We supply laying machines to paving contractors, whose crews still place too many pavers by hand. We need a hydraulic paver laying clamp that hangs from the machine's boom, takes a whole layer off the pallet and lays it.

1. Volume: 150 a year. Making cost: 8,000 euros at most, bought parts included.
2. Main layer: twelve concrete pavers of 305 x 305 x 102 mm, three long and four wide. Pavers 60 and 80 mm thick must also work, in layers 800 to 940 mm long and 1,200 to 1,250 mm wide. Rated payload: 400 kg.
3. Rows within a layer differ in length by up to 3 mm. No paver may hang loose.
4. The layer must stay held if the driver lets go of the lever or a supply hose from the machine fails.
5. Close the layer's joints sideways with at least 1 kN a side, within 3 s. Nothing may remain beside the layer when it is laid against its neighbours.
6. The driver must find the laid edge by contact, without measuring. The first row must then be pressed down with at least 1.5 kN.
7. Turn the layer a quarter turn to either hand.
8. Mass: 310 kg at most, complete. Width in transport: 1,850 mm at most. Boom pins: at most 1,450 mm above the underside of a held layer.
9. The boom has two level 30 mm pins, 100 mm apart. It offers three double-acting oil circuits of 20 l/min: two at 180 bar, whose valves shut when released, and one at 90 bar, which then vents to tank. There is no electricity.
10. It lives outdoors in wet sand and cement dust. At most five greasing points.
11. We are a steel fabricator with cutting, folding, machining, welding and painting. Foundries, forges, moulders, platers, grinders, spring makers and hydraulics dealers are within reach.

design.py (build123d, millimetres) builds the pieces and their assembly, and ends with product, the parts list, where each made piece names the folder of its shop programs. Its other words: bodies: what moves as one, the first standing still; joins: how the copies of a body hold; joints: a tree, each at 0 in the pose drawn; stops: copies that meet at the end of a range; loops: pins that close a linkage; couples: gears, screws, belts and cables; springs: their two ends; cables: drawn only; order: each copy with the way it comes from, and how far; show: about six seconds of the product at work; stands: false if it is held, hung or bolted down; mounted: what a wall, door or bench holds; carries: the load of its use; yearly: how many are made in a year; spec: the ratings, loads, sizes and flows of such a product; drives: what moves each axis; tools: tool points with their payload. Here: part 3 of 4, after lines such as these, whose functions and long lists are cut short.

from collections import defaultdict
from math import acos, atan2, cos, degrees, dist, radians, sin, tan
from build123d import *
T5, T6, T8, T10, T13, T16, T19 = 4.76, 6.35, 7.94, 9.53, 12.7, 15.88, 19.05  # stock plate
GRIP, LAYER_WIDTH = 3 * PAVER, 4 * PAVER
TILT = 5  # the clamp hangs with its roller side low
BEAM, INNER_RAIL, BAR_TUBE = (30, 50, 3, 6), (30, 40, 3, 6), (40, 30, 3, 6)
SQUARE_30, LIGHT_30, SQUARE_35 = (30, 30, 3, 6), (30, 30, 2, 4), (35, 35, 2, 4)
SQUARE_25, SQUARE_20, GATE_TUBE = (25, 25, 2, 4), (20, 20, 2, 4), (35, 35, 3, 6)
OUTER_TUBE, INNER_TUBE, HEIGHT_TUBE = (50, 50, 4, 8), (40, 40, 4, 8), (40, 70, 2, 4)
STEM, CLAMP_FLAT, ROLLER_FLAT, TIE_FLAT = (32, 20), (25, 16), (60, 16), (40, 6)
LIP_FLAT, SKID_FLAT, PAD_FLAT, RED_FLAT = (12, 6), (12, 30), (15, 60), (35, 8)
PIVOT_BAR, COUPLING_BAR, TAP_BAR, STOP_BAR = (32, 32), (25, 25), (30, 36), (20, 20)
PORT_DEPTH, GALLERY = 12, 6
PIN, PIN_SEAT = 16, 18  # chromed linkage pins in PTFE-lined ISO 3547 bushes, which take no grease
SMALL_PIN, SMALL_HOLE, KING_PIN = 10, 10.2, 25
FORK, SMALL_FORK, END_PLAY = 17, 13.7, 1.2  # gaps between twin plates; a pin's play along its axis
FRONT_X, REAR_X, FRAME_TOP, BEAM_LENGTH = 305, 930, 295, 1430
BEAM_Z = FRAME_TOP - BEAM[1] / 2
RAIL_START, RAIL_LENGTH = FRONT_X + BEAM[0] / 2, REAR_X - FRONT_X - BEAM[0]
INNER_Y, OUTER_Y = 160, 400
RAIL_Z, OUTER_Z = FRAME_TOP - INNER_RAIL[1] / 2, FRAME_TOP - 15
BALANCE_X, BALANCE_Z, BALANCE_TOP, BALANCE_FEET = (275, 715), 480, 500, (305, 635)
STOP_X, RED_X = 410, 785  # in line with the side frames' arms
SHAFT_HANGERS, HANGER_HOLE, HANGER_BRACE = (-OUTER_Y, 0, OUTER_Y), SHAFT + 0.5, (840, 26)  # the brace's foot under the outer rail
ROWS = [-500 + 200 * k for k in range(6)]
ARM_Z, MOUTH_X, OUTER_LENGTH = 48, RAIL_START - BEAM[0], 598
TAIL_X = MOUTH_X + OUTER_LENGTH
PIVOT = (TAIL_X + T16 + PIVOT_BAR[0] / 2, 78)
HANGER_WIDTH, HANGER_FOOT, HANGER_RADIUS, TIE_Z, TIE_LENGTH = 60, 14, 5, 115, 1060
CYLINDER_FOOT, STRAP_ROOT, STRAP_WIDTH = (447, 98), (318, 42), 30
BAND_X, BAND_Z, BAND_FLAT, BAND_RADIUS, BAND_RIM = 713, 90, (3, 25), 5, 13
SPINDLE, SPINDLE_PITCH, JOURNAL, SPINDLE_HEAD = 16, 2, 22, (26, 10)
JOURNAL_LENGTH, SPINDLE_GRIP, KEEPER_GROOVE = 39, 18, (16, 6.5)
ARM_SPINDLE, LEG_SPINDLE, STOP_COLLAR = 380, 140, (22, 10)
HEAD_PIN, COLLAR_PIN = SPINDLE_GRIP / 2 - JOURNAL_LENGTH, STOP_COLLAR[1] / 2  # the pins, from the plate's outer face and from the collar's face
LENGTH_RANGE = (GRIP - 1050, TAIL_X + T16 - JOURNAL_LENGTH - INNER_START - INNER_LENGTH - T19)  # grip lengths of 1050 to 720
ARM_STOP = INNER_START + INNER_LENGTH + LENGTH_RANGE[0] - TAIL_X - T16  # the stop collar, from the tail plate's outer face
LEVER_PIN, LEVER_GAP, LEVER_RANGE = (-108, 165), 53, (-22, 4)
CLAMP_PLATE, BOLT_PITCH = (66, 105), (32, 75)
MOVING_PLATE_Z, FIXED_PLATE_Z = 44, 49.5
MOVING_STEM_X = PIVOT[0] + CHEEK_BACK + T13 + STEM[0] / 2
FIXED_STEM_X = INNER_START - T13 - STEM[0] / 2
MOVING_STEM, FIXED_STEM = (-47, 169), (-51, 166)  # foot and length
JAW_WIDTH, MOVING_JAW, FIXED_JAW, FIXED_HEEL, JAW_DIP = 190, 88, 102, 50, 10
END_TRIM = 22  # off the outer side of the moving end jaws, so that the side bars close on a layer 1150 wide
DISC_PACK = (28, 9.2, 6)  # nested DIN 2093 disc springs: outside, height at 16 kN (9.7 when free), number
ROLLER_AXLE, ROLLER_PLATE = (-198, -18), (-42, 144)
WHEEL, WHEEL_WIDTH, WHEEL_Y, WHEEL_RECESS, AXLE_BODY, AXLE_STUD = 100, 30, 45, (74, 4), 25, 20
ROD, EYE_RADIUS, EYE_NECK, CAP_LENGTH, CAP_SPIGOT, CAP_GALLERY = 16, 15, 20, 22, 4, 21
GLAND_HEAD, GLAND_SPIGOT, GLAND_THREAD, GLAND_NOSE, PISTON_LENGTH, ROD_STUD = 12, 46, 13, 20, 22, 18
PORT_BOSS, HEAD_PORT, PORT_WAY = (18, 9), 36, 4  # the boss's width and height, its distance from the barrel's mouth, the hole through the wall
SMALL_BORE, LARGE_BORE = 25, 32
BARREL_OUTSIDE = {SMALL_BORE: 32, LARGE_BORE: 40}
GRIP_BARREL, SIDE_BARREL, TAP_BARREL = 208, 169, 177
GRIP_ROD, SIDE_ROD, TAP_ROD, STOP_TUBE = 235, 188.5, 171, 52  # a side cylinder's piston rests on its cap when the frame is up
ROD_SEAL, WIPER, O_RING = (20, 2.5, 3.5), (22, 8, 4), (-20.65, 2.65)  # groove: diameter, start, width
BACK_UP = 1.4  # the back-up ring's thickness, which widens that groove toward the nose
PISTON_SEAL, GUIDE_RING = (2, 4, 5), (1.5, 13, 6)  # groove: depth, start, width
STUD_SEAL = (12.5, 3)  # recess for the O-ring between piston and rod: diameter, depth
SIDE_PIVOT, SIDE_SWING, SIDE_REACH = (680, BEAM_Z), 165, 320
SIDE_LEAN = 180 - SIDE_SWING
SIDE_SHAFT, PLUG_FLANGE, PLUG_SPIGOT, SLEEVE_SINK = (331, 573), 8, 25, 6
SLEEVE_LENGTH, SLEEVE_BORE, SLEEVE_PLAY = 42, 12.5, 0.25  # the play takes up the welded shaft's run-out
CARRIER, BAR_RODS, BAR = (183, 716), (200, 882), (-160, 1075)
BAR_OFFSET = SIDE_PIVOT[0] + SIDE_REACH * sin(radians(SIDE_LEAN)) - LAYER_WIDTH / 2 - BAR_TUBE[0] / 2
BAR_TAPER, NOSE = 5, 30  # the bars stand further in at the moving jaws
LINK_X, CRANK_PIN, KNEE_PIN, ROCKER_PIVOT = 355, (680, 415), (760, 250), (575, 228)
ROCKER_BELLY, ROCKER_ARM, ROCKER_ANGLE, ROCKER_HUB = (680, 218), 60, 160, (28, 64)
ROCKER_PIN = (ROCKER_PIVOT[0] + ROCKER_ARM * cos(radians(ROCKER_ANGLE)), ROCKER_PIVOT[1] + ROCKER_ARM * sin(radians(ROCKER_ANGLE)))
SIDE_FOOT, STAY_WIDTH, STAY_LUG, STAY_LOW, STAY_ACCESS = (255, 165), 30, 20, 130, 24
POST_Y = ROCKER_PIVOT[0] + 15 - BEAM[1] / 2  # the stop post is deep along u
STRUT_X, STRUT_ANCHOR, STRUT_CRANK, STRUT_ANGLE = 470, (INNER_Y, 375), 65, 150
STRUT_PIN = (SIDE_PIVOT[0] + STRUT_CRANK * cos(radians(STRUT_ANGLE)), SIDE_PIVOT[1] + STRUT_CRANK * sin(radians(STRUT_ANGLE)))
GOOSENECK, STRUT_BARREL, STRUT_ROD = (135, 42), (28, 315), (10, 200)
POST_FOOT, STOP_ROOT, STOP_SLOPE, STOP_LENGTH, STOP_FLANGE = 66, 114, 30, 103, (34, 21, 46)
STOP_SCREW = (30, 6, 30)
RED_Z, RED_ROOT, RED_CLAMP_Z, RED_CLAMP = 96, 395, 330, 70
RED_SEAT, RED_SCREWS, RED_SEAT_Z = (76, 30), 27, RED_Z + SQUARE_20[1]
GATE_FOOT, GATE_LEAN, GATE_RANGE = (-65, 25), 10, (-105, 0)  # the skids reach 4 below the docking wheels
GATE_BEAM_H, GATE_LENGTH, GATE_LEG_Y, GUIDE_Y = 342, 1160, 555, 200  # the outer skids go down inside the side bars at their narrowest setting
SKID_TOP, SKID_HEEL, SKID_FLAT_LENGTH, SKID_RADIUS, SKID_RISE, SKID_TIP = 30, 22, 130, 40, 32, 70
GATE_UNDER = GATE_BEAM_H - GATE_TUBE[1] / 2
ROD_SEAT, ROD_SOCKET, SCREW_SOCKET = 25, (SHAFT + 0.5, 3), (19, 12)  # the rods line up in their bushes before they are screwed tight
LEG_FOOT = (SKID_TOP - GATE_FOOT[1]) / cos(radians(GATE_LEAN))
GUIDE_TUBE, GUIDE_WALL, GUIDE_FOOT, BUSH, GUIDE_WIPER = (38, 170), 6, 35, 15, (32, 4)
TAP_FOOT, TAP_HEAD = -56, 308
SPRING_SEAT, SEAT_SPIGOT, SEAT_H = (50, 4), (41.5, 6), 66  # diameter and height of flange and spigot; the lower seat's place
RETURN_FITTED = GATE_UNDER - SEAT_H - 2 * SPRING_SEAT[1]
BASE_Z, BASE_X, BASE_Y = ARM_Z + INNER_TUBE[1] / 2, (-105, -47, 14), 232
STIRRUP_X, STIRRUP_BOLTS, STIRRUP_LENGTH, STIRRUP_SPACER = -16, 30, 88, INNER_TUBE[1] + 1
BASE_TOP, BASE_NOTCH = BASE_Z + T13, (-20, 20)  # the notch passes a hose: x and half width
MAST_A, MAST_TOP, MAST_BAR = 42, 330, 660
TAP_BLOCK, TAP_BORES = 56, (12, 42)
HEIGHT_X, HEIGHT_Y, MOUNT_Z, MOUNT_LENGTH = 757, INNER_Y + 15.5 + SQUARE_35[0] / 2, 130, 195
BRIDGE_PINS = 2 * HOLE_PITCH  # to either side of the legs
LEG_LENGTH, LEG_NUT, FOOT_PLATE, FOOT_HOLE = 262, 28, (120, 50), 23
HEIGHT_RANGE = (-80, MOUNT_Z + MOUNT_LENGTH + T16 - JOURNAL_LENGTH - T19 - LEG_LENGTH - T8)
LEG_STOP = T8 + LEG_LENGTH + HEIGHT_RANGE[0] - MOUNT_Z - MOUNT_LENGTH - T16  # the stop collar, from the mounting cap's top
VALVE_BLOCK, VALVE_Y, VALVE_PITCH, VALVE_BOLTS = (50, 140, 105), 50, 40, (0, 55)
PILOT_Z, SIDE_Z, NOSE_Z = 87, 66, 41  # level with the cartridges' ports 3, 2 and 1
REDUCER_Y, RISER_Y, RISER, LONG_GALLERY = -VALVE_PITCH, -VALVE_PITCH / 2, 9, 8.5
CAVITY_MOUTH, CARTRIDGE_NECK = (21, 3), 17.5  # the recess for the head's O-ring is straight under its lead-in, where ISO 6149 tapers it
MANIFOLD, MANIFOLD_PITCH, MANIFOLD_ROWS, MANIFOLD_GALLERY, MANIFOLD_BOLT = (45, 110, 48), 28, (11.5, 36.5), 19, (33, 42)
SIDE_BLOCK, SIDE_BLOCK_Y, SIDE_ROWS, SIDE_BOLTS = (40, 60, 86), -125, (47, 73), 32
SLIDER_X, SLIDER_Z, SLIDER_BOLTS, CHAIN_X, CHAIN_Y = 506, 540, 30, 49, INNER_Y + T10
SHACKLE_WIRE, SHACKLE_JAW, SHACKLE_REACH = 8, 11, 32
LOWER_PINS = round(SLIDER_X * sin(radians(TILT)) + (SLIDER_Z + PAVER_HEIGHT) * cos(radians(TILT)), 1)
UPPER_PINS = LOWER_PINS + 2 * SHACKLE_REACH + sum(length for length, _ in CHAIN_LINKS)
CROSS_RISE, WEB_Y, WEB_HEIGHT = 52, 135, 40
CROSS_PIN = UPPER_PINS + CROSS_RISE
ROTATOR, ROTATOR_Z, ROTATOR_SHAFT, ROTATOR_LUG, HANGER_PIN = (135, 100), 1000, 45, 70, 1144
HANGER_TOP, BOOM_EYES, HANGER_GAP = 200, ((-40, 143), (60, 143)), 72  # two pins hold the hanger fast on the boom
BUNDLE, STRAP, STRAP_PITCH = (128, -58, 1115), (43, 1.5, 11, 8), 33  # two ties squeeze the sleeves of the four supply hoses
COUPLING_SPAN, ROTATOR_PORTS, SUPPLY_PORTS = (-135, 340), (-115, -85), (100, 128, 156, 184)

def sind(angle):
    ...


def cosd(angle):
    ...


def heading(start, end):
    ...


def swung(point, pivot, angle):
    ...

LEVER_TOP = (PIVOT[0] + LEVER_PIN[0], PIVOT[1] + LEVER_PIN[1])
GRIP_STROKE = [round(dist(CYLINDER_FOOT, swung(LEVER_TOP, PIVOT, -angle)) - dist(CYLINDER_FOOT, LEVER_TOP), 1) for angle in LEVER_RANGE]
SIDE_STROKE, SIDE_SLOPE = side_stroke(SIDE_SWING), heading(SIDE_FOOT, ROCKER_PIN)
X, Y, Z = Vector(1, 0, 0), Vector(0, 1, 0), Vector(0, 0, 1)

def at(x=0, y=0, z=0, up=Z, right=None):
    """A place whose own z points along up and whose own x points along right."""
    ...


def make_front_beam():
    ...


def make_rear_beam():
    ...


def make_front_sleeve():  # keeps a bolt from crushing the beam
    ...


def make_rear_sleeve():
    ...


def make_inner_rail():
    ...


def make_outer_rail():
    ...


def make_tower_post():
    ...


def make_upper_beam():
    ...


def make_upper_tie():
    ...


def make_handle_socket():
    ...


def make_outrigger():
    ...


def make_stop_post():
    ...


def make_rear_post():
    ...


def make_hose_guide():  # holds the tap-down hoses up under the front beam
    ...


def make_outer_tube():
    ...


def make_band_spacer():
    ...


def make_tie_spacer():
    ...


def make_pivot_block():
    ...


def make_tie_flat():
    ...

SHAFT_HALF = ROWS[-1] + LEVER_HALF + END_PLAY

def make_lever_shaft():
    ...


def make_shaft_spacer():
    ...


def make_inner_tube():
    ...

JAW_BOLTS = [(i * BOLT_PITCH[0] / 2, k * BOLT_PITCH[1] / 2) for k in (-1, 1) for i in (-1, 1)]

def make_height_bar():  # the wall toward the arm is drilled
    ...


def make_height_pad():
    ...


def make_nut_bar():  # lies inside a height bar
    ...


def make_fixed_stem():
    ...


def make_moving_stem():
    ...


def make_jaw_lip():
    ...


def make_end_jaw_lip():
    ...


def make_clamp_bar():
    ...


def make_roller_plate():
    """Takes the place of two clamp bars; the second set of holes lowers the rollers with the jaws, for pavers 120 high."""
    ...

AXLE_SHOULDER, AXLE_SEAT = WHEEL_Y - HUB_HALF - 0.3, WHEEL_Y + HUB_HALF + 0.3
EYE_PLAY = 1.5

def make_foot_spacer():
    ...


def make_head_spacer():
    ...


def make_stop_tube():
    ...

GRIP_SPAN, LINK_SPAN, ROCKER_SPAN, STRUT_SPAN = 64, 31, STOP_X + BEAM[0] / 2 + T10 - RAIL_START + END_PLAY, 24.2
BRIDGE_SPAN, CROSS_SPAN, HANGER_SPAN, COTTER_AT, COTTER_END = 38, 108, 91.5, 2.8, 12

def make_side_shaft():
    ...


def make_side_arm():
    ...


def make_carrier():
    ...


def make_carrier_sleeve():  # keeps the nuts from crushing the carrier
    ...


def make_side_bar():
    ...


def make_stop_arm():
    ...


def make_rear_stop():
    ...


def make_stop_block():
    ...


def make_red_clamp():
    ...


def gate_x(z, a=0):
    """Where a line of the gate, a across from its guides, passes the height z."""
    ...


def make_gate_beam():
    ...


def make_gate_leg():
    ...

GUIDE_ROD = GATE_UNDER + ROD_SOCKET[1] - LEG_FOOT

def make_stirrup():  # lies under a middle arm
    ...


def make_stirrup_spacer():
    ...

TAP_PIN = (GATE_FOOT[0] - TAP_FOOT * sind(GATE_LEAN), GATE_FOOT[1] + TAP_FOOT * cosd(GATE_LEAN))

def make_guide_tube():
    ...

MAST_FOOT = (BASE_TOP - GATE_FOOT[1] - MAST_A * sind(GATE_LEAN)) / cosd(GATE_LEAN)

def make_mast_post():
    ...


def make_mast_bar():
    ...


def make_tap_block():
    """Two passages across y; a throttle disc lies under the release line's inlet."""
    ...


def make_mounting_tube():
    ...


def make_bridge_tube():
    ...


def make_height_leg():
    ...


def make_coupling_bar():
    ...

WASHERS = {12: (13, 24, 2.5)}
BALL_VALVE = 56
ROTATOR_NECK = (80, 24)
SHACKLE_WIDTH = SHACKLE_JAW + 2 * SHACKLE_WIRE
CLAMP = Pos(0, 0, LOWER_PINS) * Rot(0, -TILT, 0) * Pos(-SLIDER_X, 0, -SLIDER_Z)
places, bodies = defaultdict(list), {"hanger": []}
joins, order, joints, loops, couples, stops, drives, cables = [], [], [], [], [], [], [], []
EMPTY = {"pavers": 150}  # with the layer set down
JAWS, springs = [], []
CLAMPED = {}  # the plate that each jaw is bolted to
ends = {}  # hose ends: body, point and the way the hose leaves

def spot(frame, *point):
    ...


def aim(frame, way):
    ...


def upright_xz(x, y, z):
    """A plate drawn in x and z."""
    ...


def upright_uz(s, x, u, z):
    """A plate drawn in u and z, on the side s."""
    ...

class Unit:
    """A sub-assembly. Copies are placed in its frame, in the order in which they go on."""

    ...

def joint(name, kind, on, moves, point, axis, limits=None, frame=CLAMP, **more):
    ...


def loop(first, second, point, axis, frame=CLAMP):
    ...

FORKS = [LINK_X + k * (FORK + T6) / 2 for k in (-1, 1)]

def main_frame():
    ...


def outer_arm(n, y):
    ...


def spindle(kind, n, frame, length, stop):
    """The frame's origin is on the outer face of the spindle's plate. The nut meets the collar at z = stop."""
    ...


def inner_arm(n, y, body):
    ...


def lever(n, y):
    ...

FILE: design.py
def clamp_jaw(unit, x, y, z, out, body, plate, bars=True):
    """Four locked bolts with disc springs, 16 kN each, draw two clamp bars against a jaw's stem, whose middle is at x."""
    # With the bolts slack the stem slides up and down; this setting is not listed as a joint
    face = x + out.X * STEM[0] / 2
    if bars:
        for k in (-1, 1):
            unit.put("Clamp bar", at(face + out.X * CLAMP_FLAT[1] / 2, y, z + k * BOLT_PITCH[1] / 2, Y, Z), out, 30, body)
    for dy, dz in JAW_BOLTS:
        unit.put("Disc spring pack", at(face + out.X * CLAMP_FLAT[1], y + dy, z + dz, out), Y * dy, 40, body)
        unit.bolt(10, 70, at(face + out.X * (CLAMP_FLAT[1] + DISC_PACK[1]), y + dy, z + dz, out), body=body, locked_in=plate)

def fixed_jaw(n, y, body):
    jaw = Unit(f"fixed jaw {n}", body, CLAMP * Pos(FIXED_STEM_X, y, FIXED_STEM[0]))
    stem = jaw.put("Fixed stem", at())
    along, up = Vector(cosd(JAW_DIP), 0, -sind(JAW_DIP)), Vector(sind(JAW_DIP), 0, cosd(JAW_DIP))
    piece = "Fixed end jaw" if n in (1, 6) else "Fixed jaw"
    JAWS.append(jaw.put(piece, at(*(along * (-FIXED_STEM_X / cosd(JAW_DIP)) - up * T10 / 2), -up if n == 1 else up, along), -up, weld=stem))
    return jaw


def moving_jaw(n, y):
    jaw = Unit(f"moving jaw {n}", f"lever {n}", CLAMP * Pos(0, y, MOVING_STEM[0]))
    end = {1: END_TRIM / 2, 6: -END_TRIM / 2}.get(n, 0)
    plate = jaw.put("Moving end jaw" if end else "Moving jaw", at(GRIP, end, -T10 / 2))
    jaw.put("Moving stem", at(MOVING_STEM_X), weld=plate)
    jaw.put("End jaw lip" if end else "Jaw lip", at(GRIP + LIP_FLAT[0] / 2, end, LIP_FLAT[1] / 2, Y), Z, weld=plate)
    JAWS.append(plate)
    return jaw


def docking_roller(n, y, body):
    roller = Unit(f"roller bracket {n}", body, CLAMP * Pos(0, y, 0))
    plate = roller.put("Roller plate", at(FIXED_STEM_X - (STEM[0] + ROLLER_FLAT[1]) / 2, 0, ROLLER_PLATE[0], Z, Y))
    arm = roller.put("Roller arm", upright_xz(ROLLER_AXLE[0], 0, ROLLER_AXLE[1]), -X, weld=plate)
    roller.put("Roller axle", at(ROLLER_AXLE[0], 0, ROLLER_AXLE[1], Y), travel=100, weld=arm)
    return roller


def cylinder(name, kind, size, frame, length, barrel_body, rod_body, ports=X, elbows=(Z, Z)):
    """The frame's origin is the foot pin, z points to the rod pin, and y lies along the pins. Each cylinder is flushed, then tested at 1.5 times its pressure."""
    small = "Small" if size == SMALL_BORE else "Large"
    barrel_length, rod_length = {"Grip": (GRIP_BARREL, GRIP_ROD), "Side": (SIDE_BARREL, SIDE_ROD), "Tap": (TAP_BARREL, TAP_ROD)}[kind]
    start, shoulder, r = EYE_NECK + CAP_LENGTH, length - EYE_NECK - rod_length, BARREL_OUTSIDE[size] / 2
    end = start + barrel_length
    gland = Unit(f"{name} gland", barrel_body, frame * Pos(0, 0, end))
    housing = gland.put(f"{small} gland", at())
    gland.put("Rod seal", at(z=ROD_SEAL[1]), travel=20)
    gland.put("Wiper", at(z=WIPER[1]), travel=15, press=housing)
    gland.put(f"{small} back-up ring", at(z=sum(O_RING) - BACK_UP), -Z, 30)  # on the O-ring's dry side, toward the thread
    gland.put(f"{small} O-ring", at(z=O_RING[0] + O_RING[1] / 2 - BACK_UP), -Z, 15)
    piston = Unit(f"{name} piston", rod_body, frame * Pos(0, 0, shoulder - PISTON_LENGTH))
    head = piston.put(f"{small} piston", at())
    piston.put(f"{small} piston seal", at(z=PISTON_SEAL[1]), -Z, 15)
    piston.put(f"{small} guide ring", at(z=GUIDE_RING[1]), travel=15)
    inside = Unit(f"{name} rod", rod_body, frame)
    rod = inside.put(f"{kind} rod", at(z=shoulder))
    eye = inside.put("Cylinder eye", at(0, 0, length, Y, X), Z, weld=rod)
    inside.put("Bush 16x15", at(0, -7.5, length, Y), travel=25, press=eye)
    inside.take(gland, -Z, end + GLAND_HEAD - shoulder + 30)
    if kind == "Grip":
        inside.put("Stop tube", at(z=shoulder), -Z, STOP_TUBE + 30)
    inside.put("Stud O-ring", at(z=shoulder - STUD_SEAL[1] / 2), -Z, 30)
    inside.take(piston, -Z, 30)
    joins.append([head, rod, "glue"])
    unit = Unit(name, barrel_body, frame)
    cap = unit.put(f"{small} cap", at(z=EYE_NECK, right=ports))
    eye = unit.put("Cylinder eye", at(0, 0, 0, Y, -X), -Z, weld=cap)
    barrel = unit.put(f"{kind} barrel", at(z=start, right=ports), weld=cap)
    unit.put(f"{small} port boss", at(z=end - HEAD_PORT, right=ports), ports, 20, weld=barrel)
    unit.put("Bush 16x15", at(0, -7.5, 0, Y), travel=25, press=eye)
    unit.take(inside, Z, barrel_length)
    unit.last.update(piston.last)
    unit.hose_end(f"{name} foot", "Cylinder elbow", at(*(ports * r + Z * (EYE_NECK + CAP_LENGTH / 2)), ports, elbows[0]))
    unit.hose_end(f"{name} head", "Cylinder elbow", at(*(ports * (r + PORT_BOSS[1]) + Z * (end - HEAD_PORT)), ports, elbows[1]))
    return unit, [barrel, rod]


def pinned_strut(name, stroke, on, to, frame, length, limits=None, **more):
    """The joints of a cylinder or gas spring between two bodies."""
    joint(f"{name} foot", "hinge", on, f"{name} barrel", (0, 0, 0), Y, None, frame)
    joint(stroke, "slide", f"{name} barrel", f"{name} rod", (0, 0, length / 2), Z, limits, frame, **more)
    loop(f"{name} rod", to, (0, 0, length), Y, frame)


def tap_down(body):
    lean = Vector(-sind(GATE_LEAN), 0, cosd(GATE_LEAN))
    slant = at(GATE_FOOT[0], 0, GATE_FOOT[1], lean, Vector(cosd(GATE_LEAN), 0, sind(GATE_LEAN)))
    unit = Unit("tap-down unit", body)
    base = unit.put("Gate base", at(z=BASE_Z + T13 / 2))
    for s in (-1, 1):
        unit.put("Base lug", upright_xz(TAP_PIN[0], s * (OUTER_TUBE[0] + T6) / 2, TAP_PIN[1]), -Z, weld=base)
    tubes = {s: unit.put("Guide tube", slant * at(0, s * GUIDE_Y, GUIDE_FOOT), weld=base) for s in (-1, 1)}
    for s, tube in tubes.items():
        unit.put("Spring seat", slant * at(0, s * GUIDE_Y, SEAT_H), travel=GUIDE_TUBE[1], weld=tube)
    posts = [unit.put("Mast post", slant * at(MAST_A, s * GUIDE_Y, MAST_FOOT), X, weld=base) for s in (-1, 1)]
    level = MAST_TOP + SQUARE_25[1] / 2
    bar = unit.put("Mast bar", slant * at(MAST_A, -MAST_BAR / 2, level, Y), lean, weld=posts)
    block = slant * at(MAST_A + SQUARE_25[0] / 2, 0, level, X)
    unit.put("Tap block", block, weld=bar)
    for s, tube in tubes.items():
        for mouth in (slant * at(0, s * GUIDE_Y, GUIDE_FOOT, -Z), slant * at(0, s * GUIDE_Y, GUIDE_FOOT + GUIDE_TUBE[1])):
            unit.put("Bush 25x15", mouth * Pos(0, 0, -GUIDE_WIPER[1] - BUSH), travel=25, press=tube)
            unit.put("Guide wiper", mouth * Pos(0, 0, -GUIDE_WIPER[1]), travel=15, press=tube)
        spring = unit.put("Return spring", slant * at(0, s * GUIDE_Y, SEAT_H + SPRING_SEAT[1]), travel=GUIDE_TUBE[1])
        seats = [spot(CLAMP * slant, 0, s * GUIDE_Y, SEAT_H + SPRING_SEAT[1] + h) for h in (0, RETURN_FITTED)]
        springs.append({"copy": spring, "from": [body, seats[0]], "to": ["gate", seats[1]]})
    ram, parts = cylinder("tap cylinder", "Tap", SMALL_BORE, CLAMP * slant * Pos(0, 0, TAP_FOOT), TAP_HEAD - TAP_FOOT, body, "gate")
    unit.take(ram, -slant.x_axis.direction, 120)
    for s in (-1, 1):
        unit.put("Foot spacer", at(TAP_PIN[0], s * (T16 / 2 + EYE_PLAY / 4), TAP_PIN[1], Y * s), -Z, 40)
    unit.pin("Grip pin", PIN, GRIP_SPAN, at(TAP_PIN[0], -GRIP_SPAN / 2, TAP_PIN[1], -Y))
    rods, sole = {}, lambda y: Pos(gate_x(SKID_TOP), y, SKID_TOP) * Rot(0, TILT, 0)
    for s, side in ((-1, "near"), (1, "far")):
        foot = Unit(f"{side} guide rod", "gate")
        rods[s] = foot.put("Guide rod", slant * at(0, s * GUIDE_Y, LEG_FOOT))
        foot.put("Skid", sole(s * GUIDE_Y), -Z, weld=rods[s])
        unit.take(foot, -lean, GUIDE_ROD)
    gate = Unit("gate", "gate")
    beam = gate.put("Gate beam", slant * at(0, 0, GATE_BEAM_H, -Y))
    for s in (-1, 1):
        gate.put("Rod seat", slant * at(0, s * GUIDE_Y, GATE_UNDER), weld=beam)
        gate.put("Spring seat", slant * at(0, s * GUIDE_Y, GATE_UNDER, -Z), weld=beam)
        gate.put("Gate lug", slant * upright_xz(0, s * (FORK + T6) / 2, TAP_HEAD), -lean, weld=beam)
        leg = gate.put("Gate leg", slant * at(0, s * GATE_LEG_Y, LEG_FOOT), -lean, weld=beam)
        gate.put("Skid", sole(s * GATE_LEG_Y), -Z, weld=leg)
    for s in (-1, 1):
        gate.plug("Gate plug", slant * at(0, s * GATE_LENGTH / 2, GATE_BEAM_H, Y * s), beam)
    unit.take(gate, lean, 400)
    unit.pin("Link pin", PIN, LINK_SPAN, slant * at(0, -LINK_SPAN / 2, TAP_HEAD, -Y, -X), "gate")
    for s in (-1, 1):
        unit.put("Cap screw M12x35", slant * at(0, s * GUIDE_Y, GATE_UNDER + GATE_TUBE[1] - SCREW_SOCKET[1]), body="gate", glue=rods[s])
    for z, line in zip(TAP_BORES, ("release", "grip")):
        top = block * at(0, TAP_BAR[1] / 2, z, Y, -Z)
        if line == "release":
            unit.put("Throttle disc", top * Pos(0, 0, -PORT_DEPTH - 3), travel=25)
            unit.put("Ball valve", top, travel=20)
            top = top * Pos(0, 0, BALL_VALVE)
        unit.hose_end(f"tap {line} in", "Hose end", top)
        unit.hose_end(f"tap {line} out", "Hose end", block * at(0, -TAP_BAR[1] / 2, z, -Y))
    joint("tap-down", "slide", body, "gate", (0, 0, GUIDE_FOOT + GUIDE_TUBE[1] / 2), Z, GATE_RANGE, CLAMP * slant, after=EMPTY)
    drives.append({"joint": "tap-down", "by": parts, "rated": 2600, "peak": 2600, "speed": 230})  # 90 bar on the rod side, through the throttle disc; the springs lift it in 2 s
    return unit


def height_adjusters(clamp):
    bridge = Unit("height bridge", "frame", CLAMP * Pos(HEIGHT_X, 0, 0))
    tube = bridge.put("Bridge tube", at(0, SQUARE_35[0] / 2 - HEIGHT_Y, FRAME_TOP + 15, Y))
    top, ear, caps = MOUNT_Z + MOUNT_LENGTH + T16, HEIGHT_Y - SQUARE_35[0] / 2, {}
    for s in (-1, 1):
        mount = bridge.put("Mounting tube", at(0, s * HEIGHT_Y, MOUNT_Z), Y * s, weld=tube)
        caps[s] = bridge.put("Mounting cap", at(0, s * HEIGHT_Y, top - T16 / 2, Z, X * -s), weld=mount)
        for k in (-1, 1):
            bridge.put("Bridge ear", at(k * BRIDGE_PINS, s * (ear + T6 / 2), RAIL_Z, Y, X * -k), X * k, weld=mount)
    clamp.take(bridge, Z, 220)  # it can be pinned at other holes of the rails; this setting is not listed as a joint
    for n, s in enumerate((-1, 1), 1):
        for k in (-1, 1):
            clamp.pin("Bridge pin", SMALL_PIN, BRIDGE_SPAN, at(HEIGHT_X + k * BRIDGE_PINS, s * (ear + T6 + END_PLAY / 2), RAIL_Z, Y * s, Z))
        leg = Unit(f"height leg {n}", f"height leg {n}", CLAMP * Pos(HEIGHT_X, s * HEIGHT_Y, 0))
        tube = leg.put("Height leg", at(z=T8))
        leg.put("Height foot", at(z=T8 / 2), -Z, weld=tube)
        nut = leg.put("Leg nut", at(z=T8 + LEG_LENGTH + T19 / 2), weld=tube)
        screw, rod, collar = spindle("height", n, CLAMP * at(HEIGHT_X, s * HEIGHT_Y, top), LEG_SPINDLE, LEG_STOP)
        leg.take(screw, -Z, 350)
        head = leg.put("Height spindle head", at(z=top), travel=30, body=screw.body, glue=rod)
        leg.spring_pin(at(z=top), HEAD_PIN, head, rod, screw.body)
        clamp.take(leg, -Z, 350)
        clamp.put("Set screw", at(HEIGHT_X, s * (HEIGHT_Y + KEEPER_GROOVE[0] / 2 + 10.5), top - T16 / 2, Y * s), travel=20, glue=caps[s])
        joint(f"height {n}", "slide", "frame", leg.body, (HEIGHT_X, s * HEIGHT_Y, MOUNT_Z + 60), Z, HEIGHT_RANGE, after=EMPTY)
        stops.extend({"joint": f"height {n}", "at": end, "between": [nut, other]} for end, other in zip(HEIGHT_RANGE, (collar, head)))
        joint(f"height crank {n}", "hinge", "frame", screw.body, (HEIGHT_X, s * HEIGHT_Y, top), Z, after=EMPTY)
        couples.append({"follows": f"height {n}", "drive": f"height crank {n}", "ratio": -SPINDLE_PITCH / 360, "between": [nut, rod]})


def side_helpers(clamp, s):
    """Points and directions on the side s, and the linkage's pins."""
    point = lambda x, uz: (x, s * uz[0], uz[1])
    way = lambda angle: Vector(0, s * cosd(angle), sind(angle))
    link_pin = lambda uz, holder, head=1: clamp.pin("Link pin", PIN, LINK_SPAN, at(*point(LINK_X + head * LINK_SPAN / 2, uz), X * head, Y * -s), holder)
    return point, way, link_pin


def side_drive(clamp, s, side):
    out, (point, way, link_pin) = Y * s, side_helpers(clamp, s)
    slope, length = SIDE_SLOPE, dist(SIDE_FOOT, ROCKER_PIN)
    frame = CLAMP * at(*point(LINK_X, SIDE_FOOT), way(slope), way(slope - 90))
    ram, parts = cylinder(f"{side} cylinder", "Side", LARGE_BORE, frame, length, f"{side} cylinder barrel", f"{side} cylinder rod", Y * -s, (-X, -Z))
    clamp.take(ram, [way(slope) * 40, -Z * 300])
    clamp.pin("Link pin", PIN, LINK_SPAN, at(*point(LINK_X + LINK_SPAN / 2, SIDE_FOOT), X, Z))

    rocker = Unit(f"{side} rocker", f"{side} rocker")
    seat = at(*point(STOP_X - 15.5 - ROCKER_HUB[1], ROCKER_PIVOT), X)
    hub = rocker.put("Rocker hub", seat)
    for x, from_side in zip(FORKS, (-X, X)):
        rocker.put("Rocker plate", upright_uz(s, x, *ROCKER_PIVOT), from_side, weld=hub)
    rocker.put("Bush 16x15", seat * at(z=15, up=-Z), travel=25, press=hub)
    rocker.put("Bush 16x15", seat * at(z=ROCKER_HUB[1] - 15), travel=25, press=hub)
    clamp.take(rocker, way(-30), 150)
    clamp.pin("Rocker pin", PIN, ROCKER_SPAN, at(*point(RAIL_START + ROCKER_SPAN - END_PLAY / 2, ROCKER_PIVOT), X, Z))
    link_pin(ROCKER_PIN, rocker.body)
    joint(f"{side} rocker", "hinge", "frame", rocker.body, point(LINK_X, ROCKER_PIVOT), X * -s)
    pinned_strut(f"{side} cylinder", f"{side} side", "frame", rocker.body, frame, length, (0, SIDE_STROKE))
    drives.append({"joint": f"{side} side", "by": parts, "rated": 10800, "peak": 14400, "speed": 53, "brake": True})  # 180 bar, pulling up and pushing down
    stops.append({"joint": f"{side} side", "at": 0, "between": [ram.last["Large piston"], ram.last["Large cap"]]})

    stop = Unit(f"{side} stop", "frame")
    root, normal = Vector(point(STOP_X, (POST_Y + BEAM[1] / 2 + T13, STOP_ROOT))), way(SIDE_LEAN)
    flange = stop.put("Stop flange", upright_xz(*(root - out * T13 / 2)))
    arm = stop.put("Stop arm", at(*root, way(-STOP_SLOPE), way(90 - STOP_SLOPE)), out, weld=flange)
    tip = root + way(-STOP_SLOPE) * STOP_LENGTH
    stop.put("Stop nut", at(*(tip + normal * T13 / 2), normal, way(SIDE_LEAN + 90)), weld=arm)
    reach = (Vector(point(STOP_X, SIDE_PIVOT)) - tip).dot(normal) - 15
    stop.put("Thin nut M12", at(*(tip + normal * T13), normal), travel=15)
    screw = stop.put("Stop screw", at(*(tip + normal * (reach - STOP_SCREW[1])), normal), travel=40)
    clamp.take(stop, out)
    clamp.put("Cap screw M12x16", at(*point(STOP_X, (POST_Y + BEAM[1] / 2 - BEAM[2], STOP_ROOT)), -out), travel=70, glue=flange)
    return screw


def side_frame(clamp, s, side, screw):
    out, body, (point, way, link_pin) = Y * s, f"{side} side frame", side_helpers(clamp, s)
    rods = way(-SIDE_LEAN)
    unit = Unit(body, body)
    start, length = SIDE_SHAFT
    shaft = unit.put("Side shaft", at(*point(start, SIDE_PIVOT), X))
    tips = [at(*point(start, SIDE_PIVOT), -X), at(*point(start + length, SIDE_PIVOT), X)]
    plugs = [unit.put("Shaft plug", tip, weld=shaft) for tip in tips]
    foot, top = (SIDE_PIVOT[0], SIDE_PIVOT[1] + 15), (SIDE_PIVOT[0], SIDE_PIVOT[1] + SIDE_REACH)
    arms = [unit.put("Side arm", at(*point(x, foot), Z, out), weld=shaft) for x in (STOP_X, RED_X)]
    levers = [unit.put("Side lever", upright_uz(s, x, *foot), Z, weld=shaft) for x in FORKS]
    carrier = unit.put("Carrier", at(*point(CARRIER[0], top), X, rods), Z, weld=arms + levers)
    for x in BAR_RODS:
        unit.put("Carrier sleeve", at(*(Vector(point(x, top)) - rods * 15), rods), weld=carrier)
    for k in (-1, 1):
        unit.put("Spring lever", upright_uz(s, STRUT_X + k * (SMALL_FORK + T5) / 2, *SIDE_PIVOT), way(135), weld=shaft)
    unit.plug("Tube plug", at(*point(CARRIER[0], top), -X, rods), carrier)
    unit.plug("Tube plug", at(*point(sum(CARRIER), top), X, rods), carrier)
    clamp.take(unit, Z, 150)
    for tip, plug in zip(tips, plugs):
        sleeve = tip * Pos(0, 0, PLUG_FLANGE - SLEEVE_SINK)
        clamp.put("Journal sleeve", sleeve, travel=50, body=body)
        clamp.put("Washer M12", sleeve * Pos(0, 0, SLEEVE_LENGTH), travel=15, body=body)
        clamp.bolt(12, 65, sleeve * Pos(0, 0, SLEEVE_LENGTH + WASHERS[12][2]), body=body, locked_in=plug)

    link = Unit(f"{side} link", f"{side} link")
    plate = link.put("Side link", at(*point(LINK_X, CRANK_PIN), X, way(heading(CRANK_PIN, KNEE_PIN))))
    for uz in (CRANK_PIN, KNEE_PIN):
        link.put("Bush 16x15", at(*point(LINK_X - 7.5, uz), X), travel=25, press=plate)
    clamp.take(link, out, 100)
    link_pin(CRANK_PIN, body, -1)
    link_pin(KNEE_PIN, f"{side} rocker")

    slope, length = heading(STRUT_ANCHOR, STRUT_PIN), dist(STRUT_ANCHOR, STRUT_PIN)
    frame = CLAMP * at(*point(STRUT_X, STRUT_ANCHOR), way(slope), way(slope + 90))
    strut = Unit(f"{side} spring", f"{side} spring rod", frame)
    strut.step([strut.place("Gas spring barrel", at(), f"{side} spring barrel"), strut.place("Gas spring rod", at(z=length - GOOSENECK[0]))])
    strut.put("Gooseneck", at(0, 0, length, -Y, -Z), Z, 20, glue=strut.last["Gas spring rod"])
    clamp.take(strut, [way(slope + 25) * 60, Z * 120])
    clamp.pin("Strut pin", SMALL_PIN, STRUT_SPAN, at(*point(STRUT_X + STRUT_SPAN / 2, STRUT_ANCHOR), X, Z))
    clamp.pin("Strut pin", SMALL_PIN, STRUT_SPAN, at(*point(STRUT_X + STRUT_SPAN / 2, STRUT_PIN), X, -Z), body)
    pinned_strut(f"{side} spring", f"{side} spring stroke", "frame", body, frame, length)

    bar = Unit(f"{side} bar", body)  # its nuts set it for layers 1150 to 1380 wide; this setting is not listed as a joint
    along = (X + rods * (BAR_TAPER / BAR[1])).normalized()
    square = (rods - along * rods.dot(along)).normalized()
    nose = Vector(point(BAR[0], top)) + rods * (BAR_OFFSET - BAR_TAPER)
    tube = bar.put("Side bar", at(*nose, along, square))
    bar.put("Bar nose", at(*nose, square.cross(along), square), -along, weld=tube)
    for x in BAR_RODS:
        bar.put("Bar rod", at(*(nose + along * (x - BAR[0]) - rods * 10), -rods), weld=tube)
    bar.plug("Bar plug", at(*(nose + along * BAR[1]), along, square), tube)
    for x in BAR_RODS:
        bar.put("Thin nut M16", at(*(Vector(point(x, top)) + rods * 15), rods), -rods, 130)
    clamp.take(bar, rods, 130)
    for x in BAR_RODS:
        clamp.put("Nut M16", at(*(Vector(point(x, top)) - rods * 15), -rods), travel=90, body=body)

    red = Unit(f"{side} rear stop", "frame")
    tube = red.put("Rear stop", at(RED_X, s * RED_ROOT, RED_Z, out))
    block = red.put("Stop block", at(RED_X, s * OUTER_Y, RED_SEAT_Z, out), Z, weld=tube)
    clamp.take(red, [-X * 25, out * 250])
    for k in (-1, 1):
        clamp.put("Cap screw M8x25", at(RED_X + STOP_BAR[0] / 2 + T10, s * OUTER_Y + k * RED_SCREWS, RED_SEAT_Z, X), travel=40, glue=block)
    if side == "near":
        for k in (-1, 1):
            clamp.put("Red clamp", at(RED_X, s * (SIDE_PIVOT[0] + k * (15 + RED_FLAT[1] / 2)), RED_CLAMP_Z, X, Z), out * k, 30, body)
        for k in (-1, 1):
            clamp.bolt(8, 60, at(RED_X + 22 * k, s * (SIDE_PIVOT[0] + 15 + RED_FLAT[1]), RED_CLAMP_Z, out), 30 + 2 * RED_FLAT[1], body)

    joint(f"{side} side swing", "hinge", "frame", body, point((FRONT_X + REAR_X) / 2, SIDE_PIVOT), X * -s)
    joint(f"{side} link", "hinge", body, link.body, point(LINK_X, CRANK_PIN), X * -s)
    loop(link.body, f"{side} rocker", point(LINK_X, KNEE_PIN), X)
    stops.append({"joint": f"{side} side", "at": SIDE_STROKE, "between": [arms[0], screw]})


def hydraulics(clamp):
    (depth, width, height), under = VALVE_BLOCK, FRAME_TOP - BEAM[1]
    valves = Unit("valve block", "frame", CLAMP * Pos(REAR_X, VALVE_Y, FRAME_TOP))
    valves.put("Valve block", at())
    valves.put("Expander plug", at(0, RISER_Y, RISER + 1.5, -Z), travel=15, press=valves.last["Valve block"])
    for piece, y in (("Reducing valve", REDUCER_Y), ("Check valve", 0)):
        cartridge = Unit(piece.lower(), "frame", valves.frame * Pos(0, y, height))
        cartridge.put(piece, at())
        cartridge.put("Cartridge O-ring", at(z=-CAVITY_MOUTH[1] / 2), -Z, 70)
        valves.take(cartridge, Z, 70)
    for s, z in ((-1, NOSE_Z), (1, SIDE_Z), (1, PILOT_Z)):
        valves.put("Port plug", at(0, s * width / 2, z, Y * s), travel=20)
    valves.put("Accumulator", at(0, width / 2, NOSE_Z, Y), travel=20)
    valves.put("Pressure gauge", at(-depth / 2, VALVE_PITCH, NOSE_Z, -X), travel=20)
    valves.hose_end("grip supply", "Hose end", at(-depth / 2, REDUCER_Y, SIDE_Z, -X))
    valves.hose_end("release supply", "Hose end", at(-depth / 2, VALVE_PITCH, PILOT_Z, -X))
    valves.hose_end("near grip out", "Hose elbow", at(-depth / 2, 0, NOSE_Z, -X, Vector(0, -0.8, -0.6)))
    valves.hose_end("far grip out", "Hose elbow", at(depth / 2, VALVE_PITCH, NOSE_Z, X, Vector(0, 0.8, -0.6)))
    valves.hose_end("near release out", "Hose elbow", at(-depth / 2, RISER_Y, PILOT_Z, -X, Vector(0, -0.8, 0.6)))
    valves.hose_end("far release out", "Hose elbow", at(depth / 2, VALVE_PITCH, PILOT_Z, X, Y))
    valves.hose_end("tap grip feed", "Hose elbow", at(depth / 2, REDUCER_Y, SIDE_Z, X, Vector(0, 0.28, -0.96)))
    valves.hose_end("tap release feed", "Hose elbow", at(0, -width / 2, PILOT_Z, -Y, -X))
    clamp.take(valves, Z, 60)
    block = Unit("side block", "frame", CLAMP * Pos(REAR_X, SIDE_BLOCK_Y, FRAME_TOP))
    block.put("Side block", at())
    for z, line in zip(SIDE_ROWS, ("foot", "head")):
        block.hose_end(f"side {line} supply", "Hose end", at(-SIDE_BLOCK[0] / 2, 0, z, -X))
        for s, side in ((-1, "near"), (1, "far")):
            outlet = at(0, s * SIDE_BLOCK[1] / 2, z, Y * s, -X)
            block.put("Side throttle disc", outlet * Pos(0, 0, -PORT_DEPTH - 3), travel=25)
            block.hose_end(f"{side} {line} out", "Hose elbow", outlet)
    clamp.take(block, X, 150)
    for y, bolts, tapped_in in ((VALVE_Y, VALVE_BOLTS, valves.last["Valve block"]), (SIDE_BLOCK_Y, (-SIDE_BOLTS / 2, SIDE_BOLTS / 2), block.last["Side block"])):
        for offset in bolts:
            clamp.bolt(8, 60, at(REAR_X, y + offset, under, -Z), locked_in=tapped_in)
    for s, side, rows in ((-1, "near", (1, 2, 3)), (1, "far", (6, 5, 4))):
        manifold = Unit(f"{side} manifold", "frame", CLAMP * Pos(REAR_X - MANIFOLD_BOLT[0], s * OUTER_Y, FRAME_TOP))
        manifold.put("Manifold", at())
        for z, line in zip(MANIFOLD_ROWS, ("foot", "head")):
            manifold.put("Port plug", at(MANIFOLD_GALLERY, s * MANIFOLD[1] / 2, z, Y * s), travel=20)
            manifold.hose_end(f"{side} {line} in", "Hose elbow", at(MANIFOLD_GALLERY, -s * MANIFOLD[1] / 2, z, Y * -s, X * s))
            for k, n in zip((1, 0, -1), rows):
                manifold.hose_end(f"row {n} {line}", "Hose end", at(0, s * k * MANIFOLD_PITCH, z, -X))
        clamp.take(manifold, Y * s + Z, 150)
        for k in (-1, 1):
            clamp.bolt(8, 110, at(REAR_X, s * OUTER_Y + k * MANIFOLD_BOLT[1], FRAME_TOP + MANIFOLD[2]), MANIFOLD[2] + BEAM[1])


def suspension(clamp):
    world, legs = Location(), [(i * CHAIN_X, s * CHAIN_Y) for s in (-1, 1) for i in (-1, 1)]
    for s, side in ((-1, "near"), (1, "far")):
        slider = Unit(f"{side} slider", "frame")
        plate = slider.put("Slider", upright_xz(SLIDER_X, s * CHAIN_Y, SLIDER_Z))
        for i in (-1, 1):
            Unit("", "frame", world, slider.steps).put("Chain eye", at(i * CHAIN_X, s * CHAIN_Y, LOWER_PINS, X), Z, 30, weld=plate)
        clamp.take(slider, Y * s, 30)  # its holes in the balance plate set the tilt; this setting is not listed as a joint
        for i in (-1, 1):
            clamp.bolt(10, 35, at(SLIDER_X + i * SLIDER_BOLTS, s * (CHAIN_Y + T10 / 2), BALANCE_Z, Y * s), 2 * T10)
    top = Unit("suspension", "crossbeam", world, clamp.steps)
    # The swings have no stops: their ranges are what the hanging clamp does at work
    joint("swing about y", "hinge", "hanger", "rotator", (0, 0, HANGER_PIN), Y, (-15, 15), world, holds_by="load")
    joint("rotate", "hinge", "rotator", "rotator shaft", (0, 0, ROTATOR_Z), Z, (-90, 90), world)
    joint("swing about x", "hinge", "rotator shaft", "crossbeam", (0, 0, CROSS_PIN), X, (-8, 8), world, holds_by="load")
    shackle_pin = lambda x, y, z, body, shackle: top.put("Shackle pin", at(x + SHACKLE_WIDTH / 2 * x / CHAIN_X, y, z, X * x), travel=40, body=body, glue=shackle)
    upper = {}
    for n, (x, y) in enumerate(legs, 1):
        leg = f"chain {n}"
        upper[n], lower = top.place("Shackle", at(x, y, UPPER_PINS, Z, X * x), leg), top.place("Shackle", at(x, y, LOWER_PINS, -Z, X * x), leg)
        top.step([upper[n], top.place("Chain", at(x, y, UPPER_PINS - SHACKLE_REACH), leg), lower], Z, 40)
        shackle_pin(x, y, LOWER_PINS, leg, lower)
        if n == 1:
            joint("chain sway", "hinge", "crossbeam", leg, (x, y, UPPER_PINS), X, (-10, 10), world, holds_by="load")
            joint("chain foot", "hinge", leg, "frame", (x, y, LOWER_PINS), X, None, world)
        else:
            joint(f"chain head {n}", "hinge", "crossbeam", leg, (x, y, UPPER_PINS), X, None, world)
            loop(leg, "frame", (x, y, LOWER_PINS), X, world)
    beam = Unit("crossbeam", "crossbeam", Pos(0, 0, CROSS_PIN))
    plates = [beam.put("Crossbeam plate", at(-CHAIN_X, 0, 0, X))]
    beam.put("Crossbeam boss", at(T10 / 2 - CHAIN_X, 0, 0, X), weld=plates[0])
    webs = [beam.put("Crossbeam web", upright_xz(0, s * WEB_Y, 6 - CROSS_RISE), X, weld=plates[0]) for s in (-1, 1)]
    plate = beam.put("Crossbeam plate", at(CHAIN_X, 0, 0, X), weld=webs)
    beam.put("Crossbeam boss", at(CHAIN_X - T10 / 2, 0, 0, -X), Z, weld=plate)
    top.take(beam, Z, 60)
    for n, (x, y) in enumerate(legs, 1):
        shackle_pin(x, y, UPPER_PINS, f"chain {n}", upper[n])
    rotator = [top.place("Rotator housing", at(z=ROTATOR_Z), "rotator"), top.place("Rotator shaft", at(z=ROTATOR_Z), "rotator shaft")]
    top.step(rotator, Z, 80)
    top.king_pin("Crossbeam pin", CROSS_SPAN, at(CHAIN_X + T10 / 2, 0, CROSS_PIN, X, -Z), plate)
    drives.append({"joint": "rotate", "by": rotator, "rated": 350, "peak": 350, "speed": 80, "brake": True})  # 122 cm3 a turn; its two throttle discs pass 1.65 l/min
    for s, line in ((-1, "left"), (1, "right")):
        inlet = at(-ROTATOR_NECK[0] / 2, s * 16, ROTATOR_Z + ROTATOR[1] + 13, -X)
        top.put("Rotator throttle disc", inlet * Pos(0, 0, -PORT_DEPTH - 3), travel=25, body="rotator")
        top.hose_end(f"rotator {line}", "Hose end", inlet, "rotator")
    hanger = Unit("hanger", "hanger", Pos(0, 0, HANGER_PIN))
    plates = [hanger.put("Hanger plate", upright_xz(0, -(HANGER_GAP + T10) / 2, 0))]
    eyes = [hanger.put("Boom eye", at(x, -HANGER_GAP / 2 - T10 - 6, z, Y), weld=plates[0]) for x, z in BOOM_EYES]
    hanger.put("Hanger plate", upright_xz(0, (HANGER_GAP + T10) / 2, 0), Y, weld=eyes)
    y, level = -HANGER_GAP / 2 - T10 - COUPLING_BAR[0] / 2, HANGER_TOP - COUPLING_BAR[1] / 2
    hanger.put("Coupling bar", at(COUPLING_SPAN[0], y, level, X), -Y, weld=plates[0])
    for n, x in enumerate(ROTATOR_PORTS + SUPPLY_PORTS, 1):
        hanger.put("Quick coupler", at(x, y, level + COUPLING_BAR[1] / 2), travel=20)
        hanger.hose_end(f"coupler {n}", "Hose end", at(x, y, level - COUPLING_BAR[1] / 2, -Z))
    top.take(hanger, Z, 100)
    for k in (-1, 1):
        top.step([top.place("Hose strap", at(*BUNDLE) * Pos(0, 0, k * STRAP_PITCH / 2) * Rot(0, 0, 45), "hanger")], Z, 20)
    top.king_pin("Hanger pin", HANGER_SPAN, at(0, -HANGER_GAP / 2 - T10, HANGER_PIN, -Y, Z), plates[0], "hanger")
    return eyes

def build_clamp():
    clamp = Unit("clamp", "frame")
    clamp.take(main_frame())
    sides = {side: (s, side_drive(clamp, s, side)) for s, side in ((-1, "near"), (1, "far"))}
    rows = list(enumerate(ROWS, 1))
    carriage, outer_arms = {n: f"inner arm {n}" for n, _ in rows}, {n: outer_arm(n, y) for n, y in rows}
    for n, y in rows:
        clamp.take(outer_arms[n], -X, 700)
        clamp.bolt(10, 50, at(MOUTH_X - T5, y, BEAM_Z, -X), T5 + BEAM[0])
    for n, y in rows:
        arm, nut = inner_arm(n, y, carriage[n])
        screw, rod, collar = spindle("length", n, CLAMP * at(TAIL_X + T16, y, ARM_Z, X), ARM_SPINDLE, ARM_STOP)
        arm.take(screw, -X, OUTER_LENGTH + ARM_SPINDLE)
        clamp.take(arm, -X, OUTER_LENGTH + 20)
        head = clamp.put("Length spindle head", at(TAIL_X + T16, y, ARM_Z, X), body=screw.body, glue=rod)
        clamp.spring_pin(at(TAIL_X + T16, y, ARM_Z, X), HEAD_PIN, head, rod, screw.body)
        clamp.put("Set screw", at(TAIL_X + T16 / 2, y, ARM_Z - KEEPER_GROOVE[0] / 2 - 10.5, -Z), travel=30, glue=outer_arms[n].last["Tail plate"])
        # The tap-down unit rides on arm 3 and slides on arm 4, behind its post: arm 4 goes out first, and arm 3 comes in first
        first = {**EMPTY, **{3: {"length 4": LENGTH_RANGE[0]}, 4: {"length 3": LENGTH_RANGE[1]}}.get(n, {})}
        joint(f"length {n}", "slide", "frame", carriage[n], (MOUTH_X + 100, y, ARM_Z), X, LENGTH_RANGE, after=first)
        stops.extend({"joint": f"length {n}", "at": end, "between": [nut, other]} for end, other in zip(LENGTH_RANGE, (collar, head)))
        joint(f"length crank {n}", "hinge", "frame", screw.body, (TAIL_X, y, ARM_Z), X, after=first)
        couples.append({"follows": f"length {n}", "drive": f"length crank {n}", "ratio": -SPINDLE_PITCH / 360, "between": [nut, rod]})
    for n, y in rows:
        clamp.take(lever(n, y), X, 250, turn={"at": spot(CLAMP, PIVOT[0], y, PIVOT[1]), "axis": aim(CLAMP, Y), "angle": LEVER_RANGE[0]})
    for y in SHAFT_HANGERS:
        for s in (-1, 1):
            clamp.put("Shaft spacer", at(PIVOT[0], y + s * (T13 / 2 + 0.7), PIVOT[1], Y * s), -Z, 100)
    shaft = clamp.put("Lever shaft", at(PIVOT[0], 0, PIVOT[1], -Y), travel=1100)
    for s in (-1, 1):
        clamp.put("Wide washer", at(PIVOT[0], s * SHAFT_HALF, PIVOT[1], Y * s), travel=15)
        clamp.bolt(10, 20, at(PIVOT[0], s * (SHAFT_HALF + 2.5), PIVOT[1], Y * s), locked_in=shaft)
    # The arms hang slack until the shaft has lined them up; only then are they tied and tightened
    clamp.put("Tie flat", at(MOUTH_X - T5 - TIE_FLAT[1] / 2, 0, TIE_Z, Y, Z), -X)
    for y in ROWS:
        clamp.bolt(8, 25, at(MOUTH_X - T5 - TIE_FLAT[1], y, TIE_Z, -X), T5 + TIE_FLAT[1])
    band = OUTER_TUBE[0] / 2 + BAND_FLAT[0]
    for y in ROWS[:-1]:
        clamp.put("Tie spacer", at(BAND_X, y + band, BAND_Z, Y), -Z, 100)
    clamp.put("Tie rod", at(BAND_X, -545, BAND_Z, -Y), travel=1100)
    for s in (-1, 1):
        clamp.put("Lock nut M10", at(BAND_X, s * (ROWS[-1] + band), BAND_Z, Y * s), travel=30)
    slope, length = heading(CYLINDER_FOOT, LEVER_TOP), dist(CYLINDER_FOOT, LEVER_TOP)
    for n, y in rows:
        frame = CLAMP * at(CYLINDER_FOOT[0], y, CYLINDER_FOOT[1], Vector(cosd(slope), 0, sind(slope)), Vector(-sind(slope), 0, cosd(slope)))
        elbow = Y * -y if n in (3, 4) else Z  # the middle rows' hoses pass under the inner rails
        ram, parts = cylinder(f"cylinder {n}", "Grip", SMALL_BORE, frame, length, f"cylinder {n} barrel", f"cylinder {n} rod", X, (elbow, elbow))
        clamp.take(ram, [Z * 110, Vector(cosd(slope), 0, sind(slope)) * 600] if n in (3, 4) else Z + X / 4)
        side = 1 if n in (2, 3, 6) else -1  # the pins go in clear of the rear posts
        for (x, z), holder, spacer in ((CYLINDER_FOOT, "frame", "Foot spacer"), (LEVER_TOP, f"lever {n}", "Head spacer")):
            for s in (-1, 1):
                clamp.put(spacer, at(x, y + s * (T16 / 2 + EYE_PLAY / 4), z, Y * s), Z - X if holder == "frame" and n in (3, 4) else Z, 50, holder)
            clamp.pin("Grip pin", PIN, GRIP_SPAN, at(x, y + side * GRIP_SPAN / 2, z, Y * side, -Z), holder)
        joint(f"lever {n} swing", "hinge", "frame", f"lever {n}", (PIVOT[0], y, PIVOT[1]), Y)
        pinned_strut(f"cylinder {n}", f"grip {n}", "frame", f"lever {n}", frame, length, GRIP_STROKE, after=EMPTY)
        drives.append({"joint": f"grip {n}", "by": parts, "rated": 3150, "peak": 4400, "speed": 80, "brake": True})  # 65 and 90 bar; the check valve holds it
        clamp.take(moving_jaw(n, y), X, 120)
        clamp_jaw(clamp, MOVING_STEM_X, y, MOVING_PLATE_Z, X, f"lever {n}", CLAMPED[n, "moving"])
    clamp.take(tap_down(carriage[3]), Z, 120)
    for y, drop in zip(ROWS[2:4], (INNER_TUBE[1], STIRRUP_SPACER)):  # one stirrup clamps its arm; the other stands off on spacers
        for s in (-1, 1) if drop == STIRRUP_SPACER else ():
            clamp.put("Stirrup spacer", at(STIRRUP_X, y + s * STIRRUP_BOLTS, BASE_Z, -Z), body=carriage[3])
        stirrup = clamp.put("Stirrup", at(STIRRUP_X, y, BASE_Z - drop - CLAMP_FLAT[1] / 2, Y), -Z, body=carriage[3])
        for s in (-1, 1):
            clamp.bolt(10, 70, at(STIRRUP_X, y + s * STIRRUP_BOLTS, BASE_TOP), body=carriage[3], locked_in=stirrup)
    for n, y in rows:
        clamp.take(fixed_jaw(n, y, carriage[n]), -X, 150)
        if n in (2, 5):
            clamp.take(docking_roller(n, y, carriage[n]), -X)
        clamp_jaw(clamp, FIXED_STEM_X, y, FIXED_PLATE_Z, -X, carriage[n], CLAMPED[n, "fixed"], bars=n not in (2, 5))
        for s in (-1, 1) if n in (2, 5) else ():
            wheel, axle = f"wheel {n}{'ab'[s > 0]}", at(ROLLER_AXLE[0], y, ROLLER_AXLE[1], Y * s)
            clamp.put("Wheel", axle * Pos(0, 0, WHEEL_Y), body=wheel)
            clamp.put("Washer M12", axle * Pos(0, 0, AXLE_SEAT), travel=30, body=carriage[n])
            clamp.put("Lock nut M12", axle * Pos(0, 0, AXLE_SEAT + WASHERS[12][2]), travel=30, body=carriage[n])
            joint(wheel, "hinge", carriage[n], wheel, (ROLLER_AXLE[0], y + s * WHEEL_Y, ROLLER_AXLE[1]), Y)
    height_adjusters(clamp)
    for side, (s, screw) in sides.items():
        side_frame(clamp, s, side, screw)
    hydraulics(clamp)
    eyes = suspension(clamp)
    clamp.put("Paver layer", at(), -Z, 150, "pavers")
    joint("pavers", "slide", "frame", "pavers", (GRIP / 2, 0, 0), -Z, (0, 150), comes_out=True, holds_by=["Moving jaw-1", "Paver layer-1"])
    order.extend(clamp.steps)
    return eyes


BOOM = build_clamp()


# Hoses


def hose(diameter, start, end, way, high=(), last=()):
    """Runs between two hose ends, through points on the hanger (high), on the frame (way) and on the body where it ends (last)."""
    (first_body, first_point, leaving), (last_body, last_point, back) = ends[start], ends[end]
    marks = [(first_body, first_point), *[("hanger", list(p)) for p in high], *[("frame", spot(CLAMP, *p)) for p in way], *[(last_body, spot(CLAMP, *p)) for p in last], (last_body, last_point)]
    chords = [Vector(*b) - Vector(*a) for (_, a), (_, b) in zip(marks, marks[1:])]
    headings = [Vector(*leaving), *[a / a.length**2 + b / b.length**2 for a, b in zip(chords, chords[1:])], -Vector(*back)]
    cables.append({"d": diameter, "finish": "black rubber", "through": [[body, point, aim(Location(), way)] for (body, point), way in zip(marks, headings)]})


def tied(angle):
    """One of the four places round the bundle, at its upper and its lower tie."""
    x, y = swung((BUNDLE[0] + SLEEVED_HOSE / 2 / sind(45) + 0.5, BUNDLE[1]), BUNDLE[:2], angle)
    return [(round(x, 1), round(y, 1), BUNDLE[2] + s * STRAP_PITCH / 2) for s in (1, -1)]


HOSE, SMALL_HOSE, SLEEVED_HOSE, WRAPPED_HOSE = 12, 10, 20, 18
hose(HOSE, "coupler 1", "rotator left", [], high=[(-151, -47, 1173), (-144, -35, 1144)])
hose(HOSE, "coupler 2", "rotator right", [], high=[(-132, -50, 1190), (-140, -40, 1176), (-140, -7, 1137)])
# The supply hoses bow out below their ties: that slack lets the clamp turn a quarter each way
hose(SLEEVED_HOSE, "coupler 3", "side foot supply", [(597, -101, 805), (589, -109, 736), (561, -66, 597), (649, -145, 366), (739, -106, 339)], high=tied(180))
hose(SLEEVED_HOSE, "coupler 4", "side head supply", [(603, -167, 809), (571, -224, 711), (597, -130, 510), (633, -100, 422), (758, -117, 356)], high=tied(270))
hose(SLEEVED_HOSE, "coupler 5", "grip supply", [(637, -105, 808), (595, -225, 673), (675, -58, 464), (716, -20, 422), (770, 4, 384)], high=tied(90))
hose(SLEEVED_HOSE, "coupler 6", "release supply", [(662, -105, 834), (627, -222, 665), (688, -11, 495), (732, 46, 452), (778, 78, 411)], high=tied(0))
hose(HOSE, "near grip out", "near foot in", [(864, -51, 293), (836, -114, 304), (810, -178, 312), (802, -270, 310)])
hose(HOSE, "near release out", "near head in", [(866, -71, 435), (820, -167, 418), (794, -271, 357)])
hose(HOSE, "far grip out", "far foot in", [(1018, 196, 273), (1030, 266, 281)])
hose(HOSE, "far release out", "far head in", [(1022, 224, 379), (1018, 287, 352)])
hose(HOSE, "near foot out", "near cylinder foot", [(818, -199, 340), (754, -226, 333), (596, -242, 317), (482, -245, 307), (423, -255, 271)])
hose(HOSE, "near head out", "near cylinder head", [(817, -191, 367), (733, -220, 357), (599, -269, 304), (477, -277, 239), (424, -316, 212)])
hose(HOSE, "far foot out", "far cylinder foot", [(819, -61, 321), (765, -42, 282), (614, 71, 218), (533, 164, 240), (481, 202, 267), (423, 242, 265)])
hose(HOSE, "far head out", "far cylinder head", [(819, -53, 342), (766, -12, 278), (612, 91, 210), (512, 173, 210), (440, 253, 210), (413, 317, 204)])
hose(WRAPPED_HOSE, "tap release feed", "tap release in", [(801, -24, 333), (767, 8, 262), (472, -10, 199), (300, -11, 226), (237, -21, 289), (242, -20, 462), (208, -10, 650), (72, -5, 703)], last=[(-47, -1, 600)])
hose(WRAPPED_HOSE, "tap grip feed", "tap grip in", [(959, 38, 238), (875, 40, 170), (480, 11, 201), (299, 11, 227), (228, 2, 298), (221, 10, 456), (183, 12, 623), (43, 7, 644)], last=[(-39, 2, 547)])
hose(SMALL_HOSE, "tap release out", "tap cylinder head", [])
hose(SMALL_HOSE, "tap grip out", "tap cylinder foot", [])
ROW_HOSES = [
    (1, "foot", [(742, -441, 288), (626, -475, 229), (552, -495, 182)]),
    (1, "head", [(782, -452, 308), (747, -478, 277)]),
    (2, "foot", [(742, -379, 298), (622, -330, 235), (552, -306, 184)]),
    (2, "head", [(783, -371, 311), (742, -326, 272)]),
    (3, "foot", [(782, -352, 309), (687, -304, 285), (548, -253, 202), (478, -193, 152)]),
    (3, "head", [(777, -356, 327), (693, -288, 292), (660, -216, 242)]),
]
for row, line, points in ROW_HOSES:
    for n, s in ((row, 1), (7 - row, -1)):
        hose(HOSE, f"row {n} {line}", f"cylinder {n} {line}", [(x, s * y, z) for x, y, z in points])


def stud(size, pitch, length, neck=0):
    return {"male": True, "d": size, "pitch": pitch, "from": [0, 0, -neck], "to": [0, 0, -length]}


def tapped(size, pitch, start, end):
    return {"male": False, "d": size, "pitch": pitch, "from": start, "to": end}


def laid_out(piece, shape):
    return [place * shape for place in places[piece]]


if __name__ == "__main__":
    assembly = Compound(children=[
        *laid_out("Outer rail", make_outer_rail()),  # Outer rail
        *laid_out("Tower post", make_tower_post()),  # Tower post
        *laid_out("Upper beam", make_upper_beam()),  # Upper beam
        *laid_out("Upper tie", make_upper_tie()),  # Upper tie
        *laid_out("Outrigger", make_outrigger()),  # Outrigger
        *laid_out("Rear post", make_rear_post()),  # Rear post
        *laid_out("Outer tube", make_outer_tube()),  # Outer tube
        *laid_out("Inner tube", make_inner_tube()),  # Inner tube
        *laid_out("Height bar", make_height_bar()),  # Height bar
        *laid_out("Side shaft", make_side_shaft()),  # Side shaft
        *laid_out("Mast bar", make_mast_bar()),  # Mast bar
        *laid_out("Mounting tube", make_mounting_tube()),  # Mounting tube
        *laid_out("Bridge tube", make_bridge_tube()),  # Bridge tube
        *laid_out("Height leg", make_height_leg()),  # Height leg
        *laid_out("Rear stop", make_rear_stop()),  # Rear stop
        *laid_out("Band spacer", make_band_spacer()),  # Band spacer
        *laid_out("Front sleeve", make_front_sleeve()),  # Front sleeve
        *laid_out("Rear sleeve", make_rear_sleeve()),  # Rear sleeve
        *laid_out("Carrier sleeve", make_carrier_sleeve()),  # Carrier sleeve
        *laid_out("Stop block", make_stop_block()),  # Stop block
        *laid_out("Tie spacer", make_tie_spacer()),  # Tie spacer
        *laid_out("Shaft spacer", make_shaft_spacer()),  # Shaft spacer
        *laid_out("Foot spacer", make_foot_spacer()),  # Foot spacer
        *laid_out("Head spacer", make_head_spacer()),  # Head spacer
        *laid_out("Stirrup spacer", make_stirrup_spacer()),  # Stirrup spacer
        *laid_out("Stirrup", make_stirrup()),  # Stirrup
        *laid_out("Hose guide", make_hose_guide()),  # Hose guide
        *laid_out("Stop tube", make_stop_tube()),  # Stop tube
        *laid_out("Height pad", make_height_pad()),  # Height pad
        *laid_out("Nut bar", make_nut_bar()),  # Nut bar
        *laid_out("Jaw lip", make_jaw_lip()),  # Jaw lip
        *laid_out("End jaw lip", make_end_jaw_lip()),  # End jaw lip
        *laid_out("Handle socket", make_handle_socket()),  # Handle socket
        *laid_out("Fixed stem", make_fixed_stem()),  # Fixed stem
        *laid_out("Side arm", make_side_arm()),  # Side arm
        *laid_out("Stop arm", make_stop_arm()),  # Stop arm
        *laid_out("Gate leg", make_gate_leg()),  # Gate leg
        *laid_out("Mast post", make_mast_post()),  # Mast post
        *laid_out("Front beam", make_front_beam()),  # Front beam
        *laid_out("Rear beam", make_rear_beam()),  # Rear beam
        *laid_out("Inner rail", make_inner_rail()),  # Inner rail
        *laid_out("Carrier", make_carrier()),  # Carrier
        *laid_out("Gate beam", make_gate_beam()),  # Gate beam
        *laid_out("Stop post", make_stop_post()),  # Stop post
        *laid_out("Side bar", make_side_bar()),  # Side bar
        *laid_out("Tie flat", make_tie_flat()),  # Tie flat
        *laid_out("Clamp bar", make_clamp_bar()),  # Clamp bar
        *laid_out("Roller plate", make_roller_plate()),  # Roller plate
        *laid_out("Moving stem", make_moving_stem()),  # Moving stem
        *laid_out("Red clamp", make_red_clamp()),  # Red clamp
        *laid_out("Pivot block", make_pivot_block()),  # Pivot block
        *laid_out("Coupling bar", make_coupling_bar()),  # Coupling bar
        *laid_out("Tap block", make_tap_block()),  # Tap block
        *laid_out("Guide tube", make_guide_tube()),  # Guide tube
        *laid_out("Lever shaft", make_lever_shaft()),  # Lever shaft
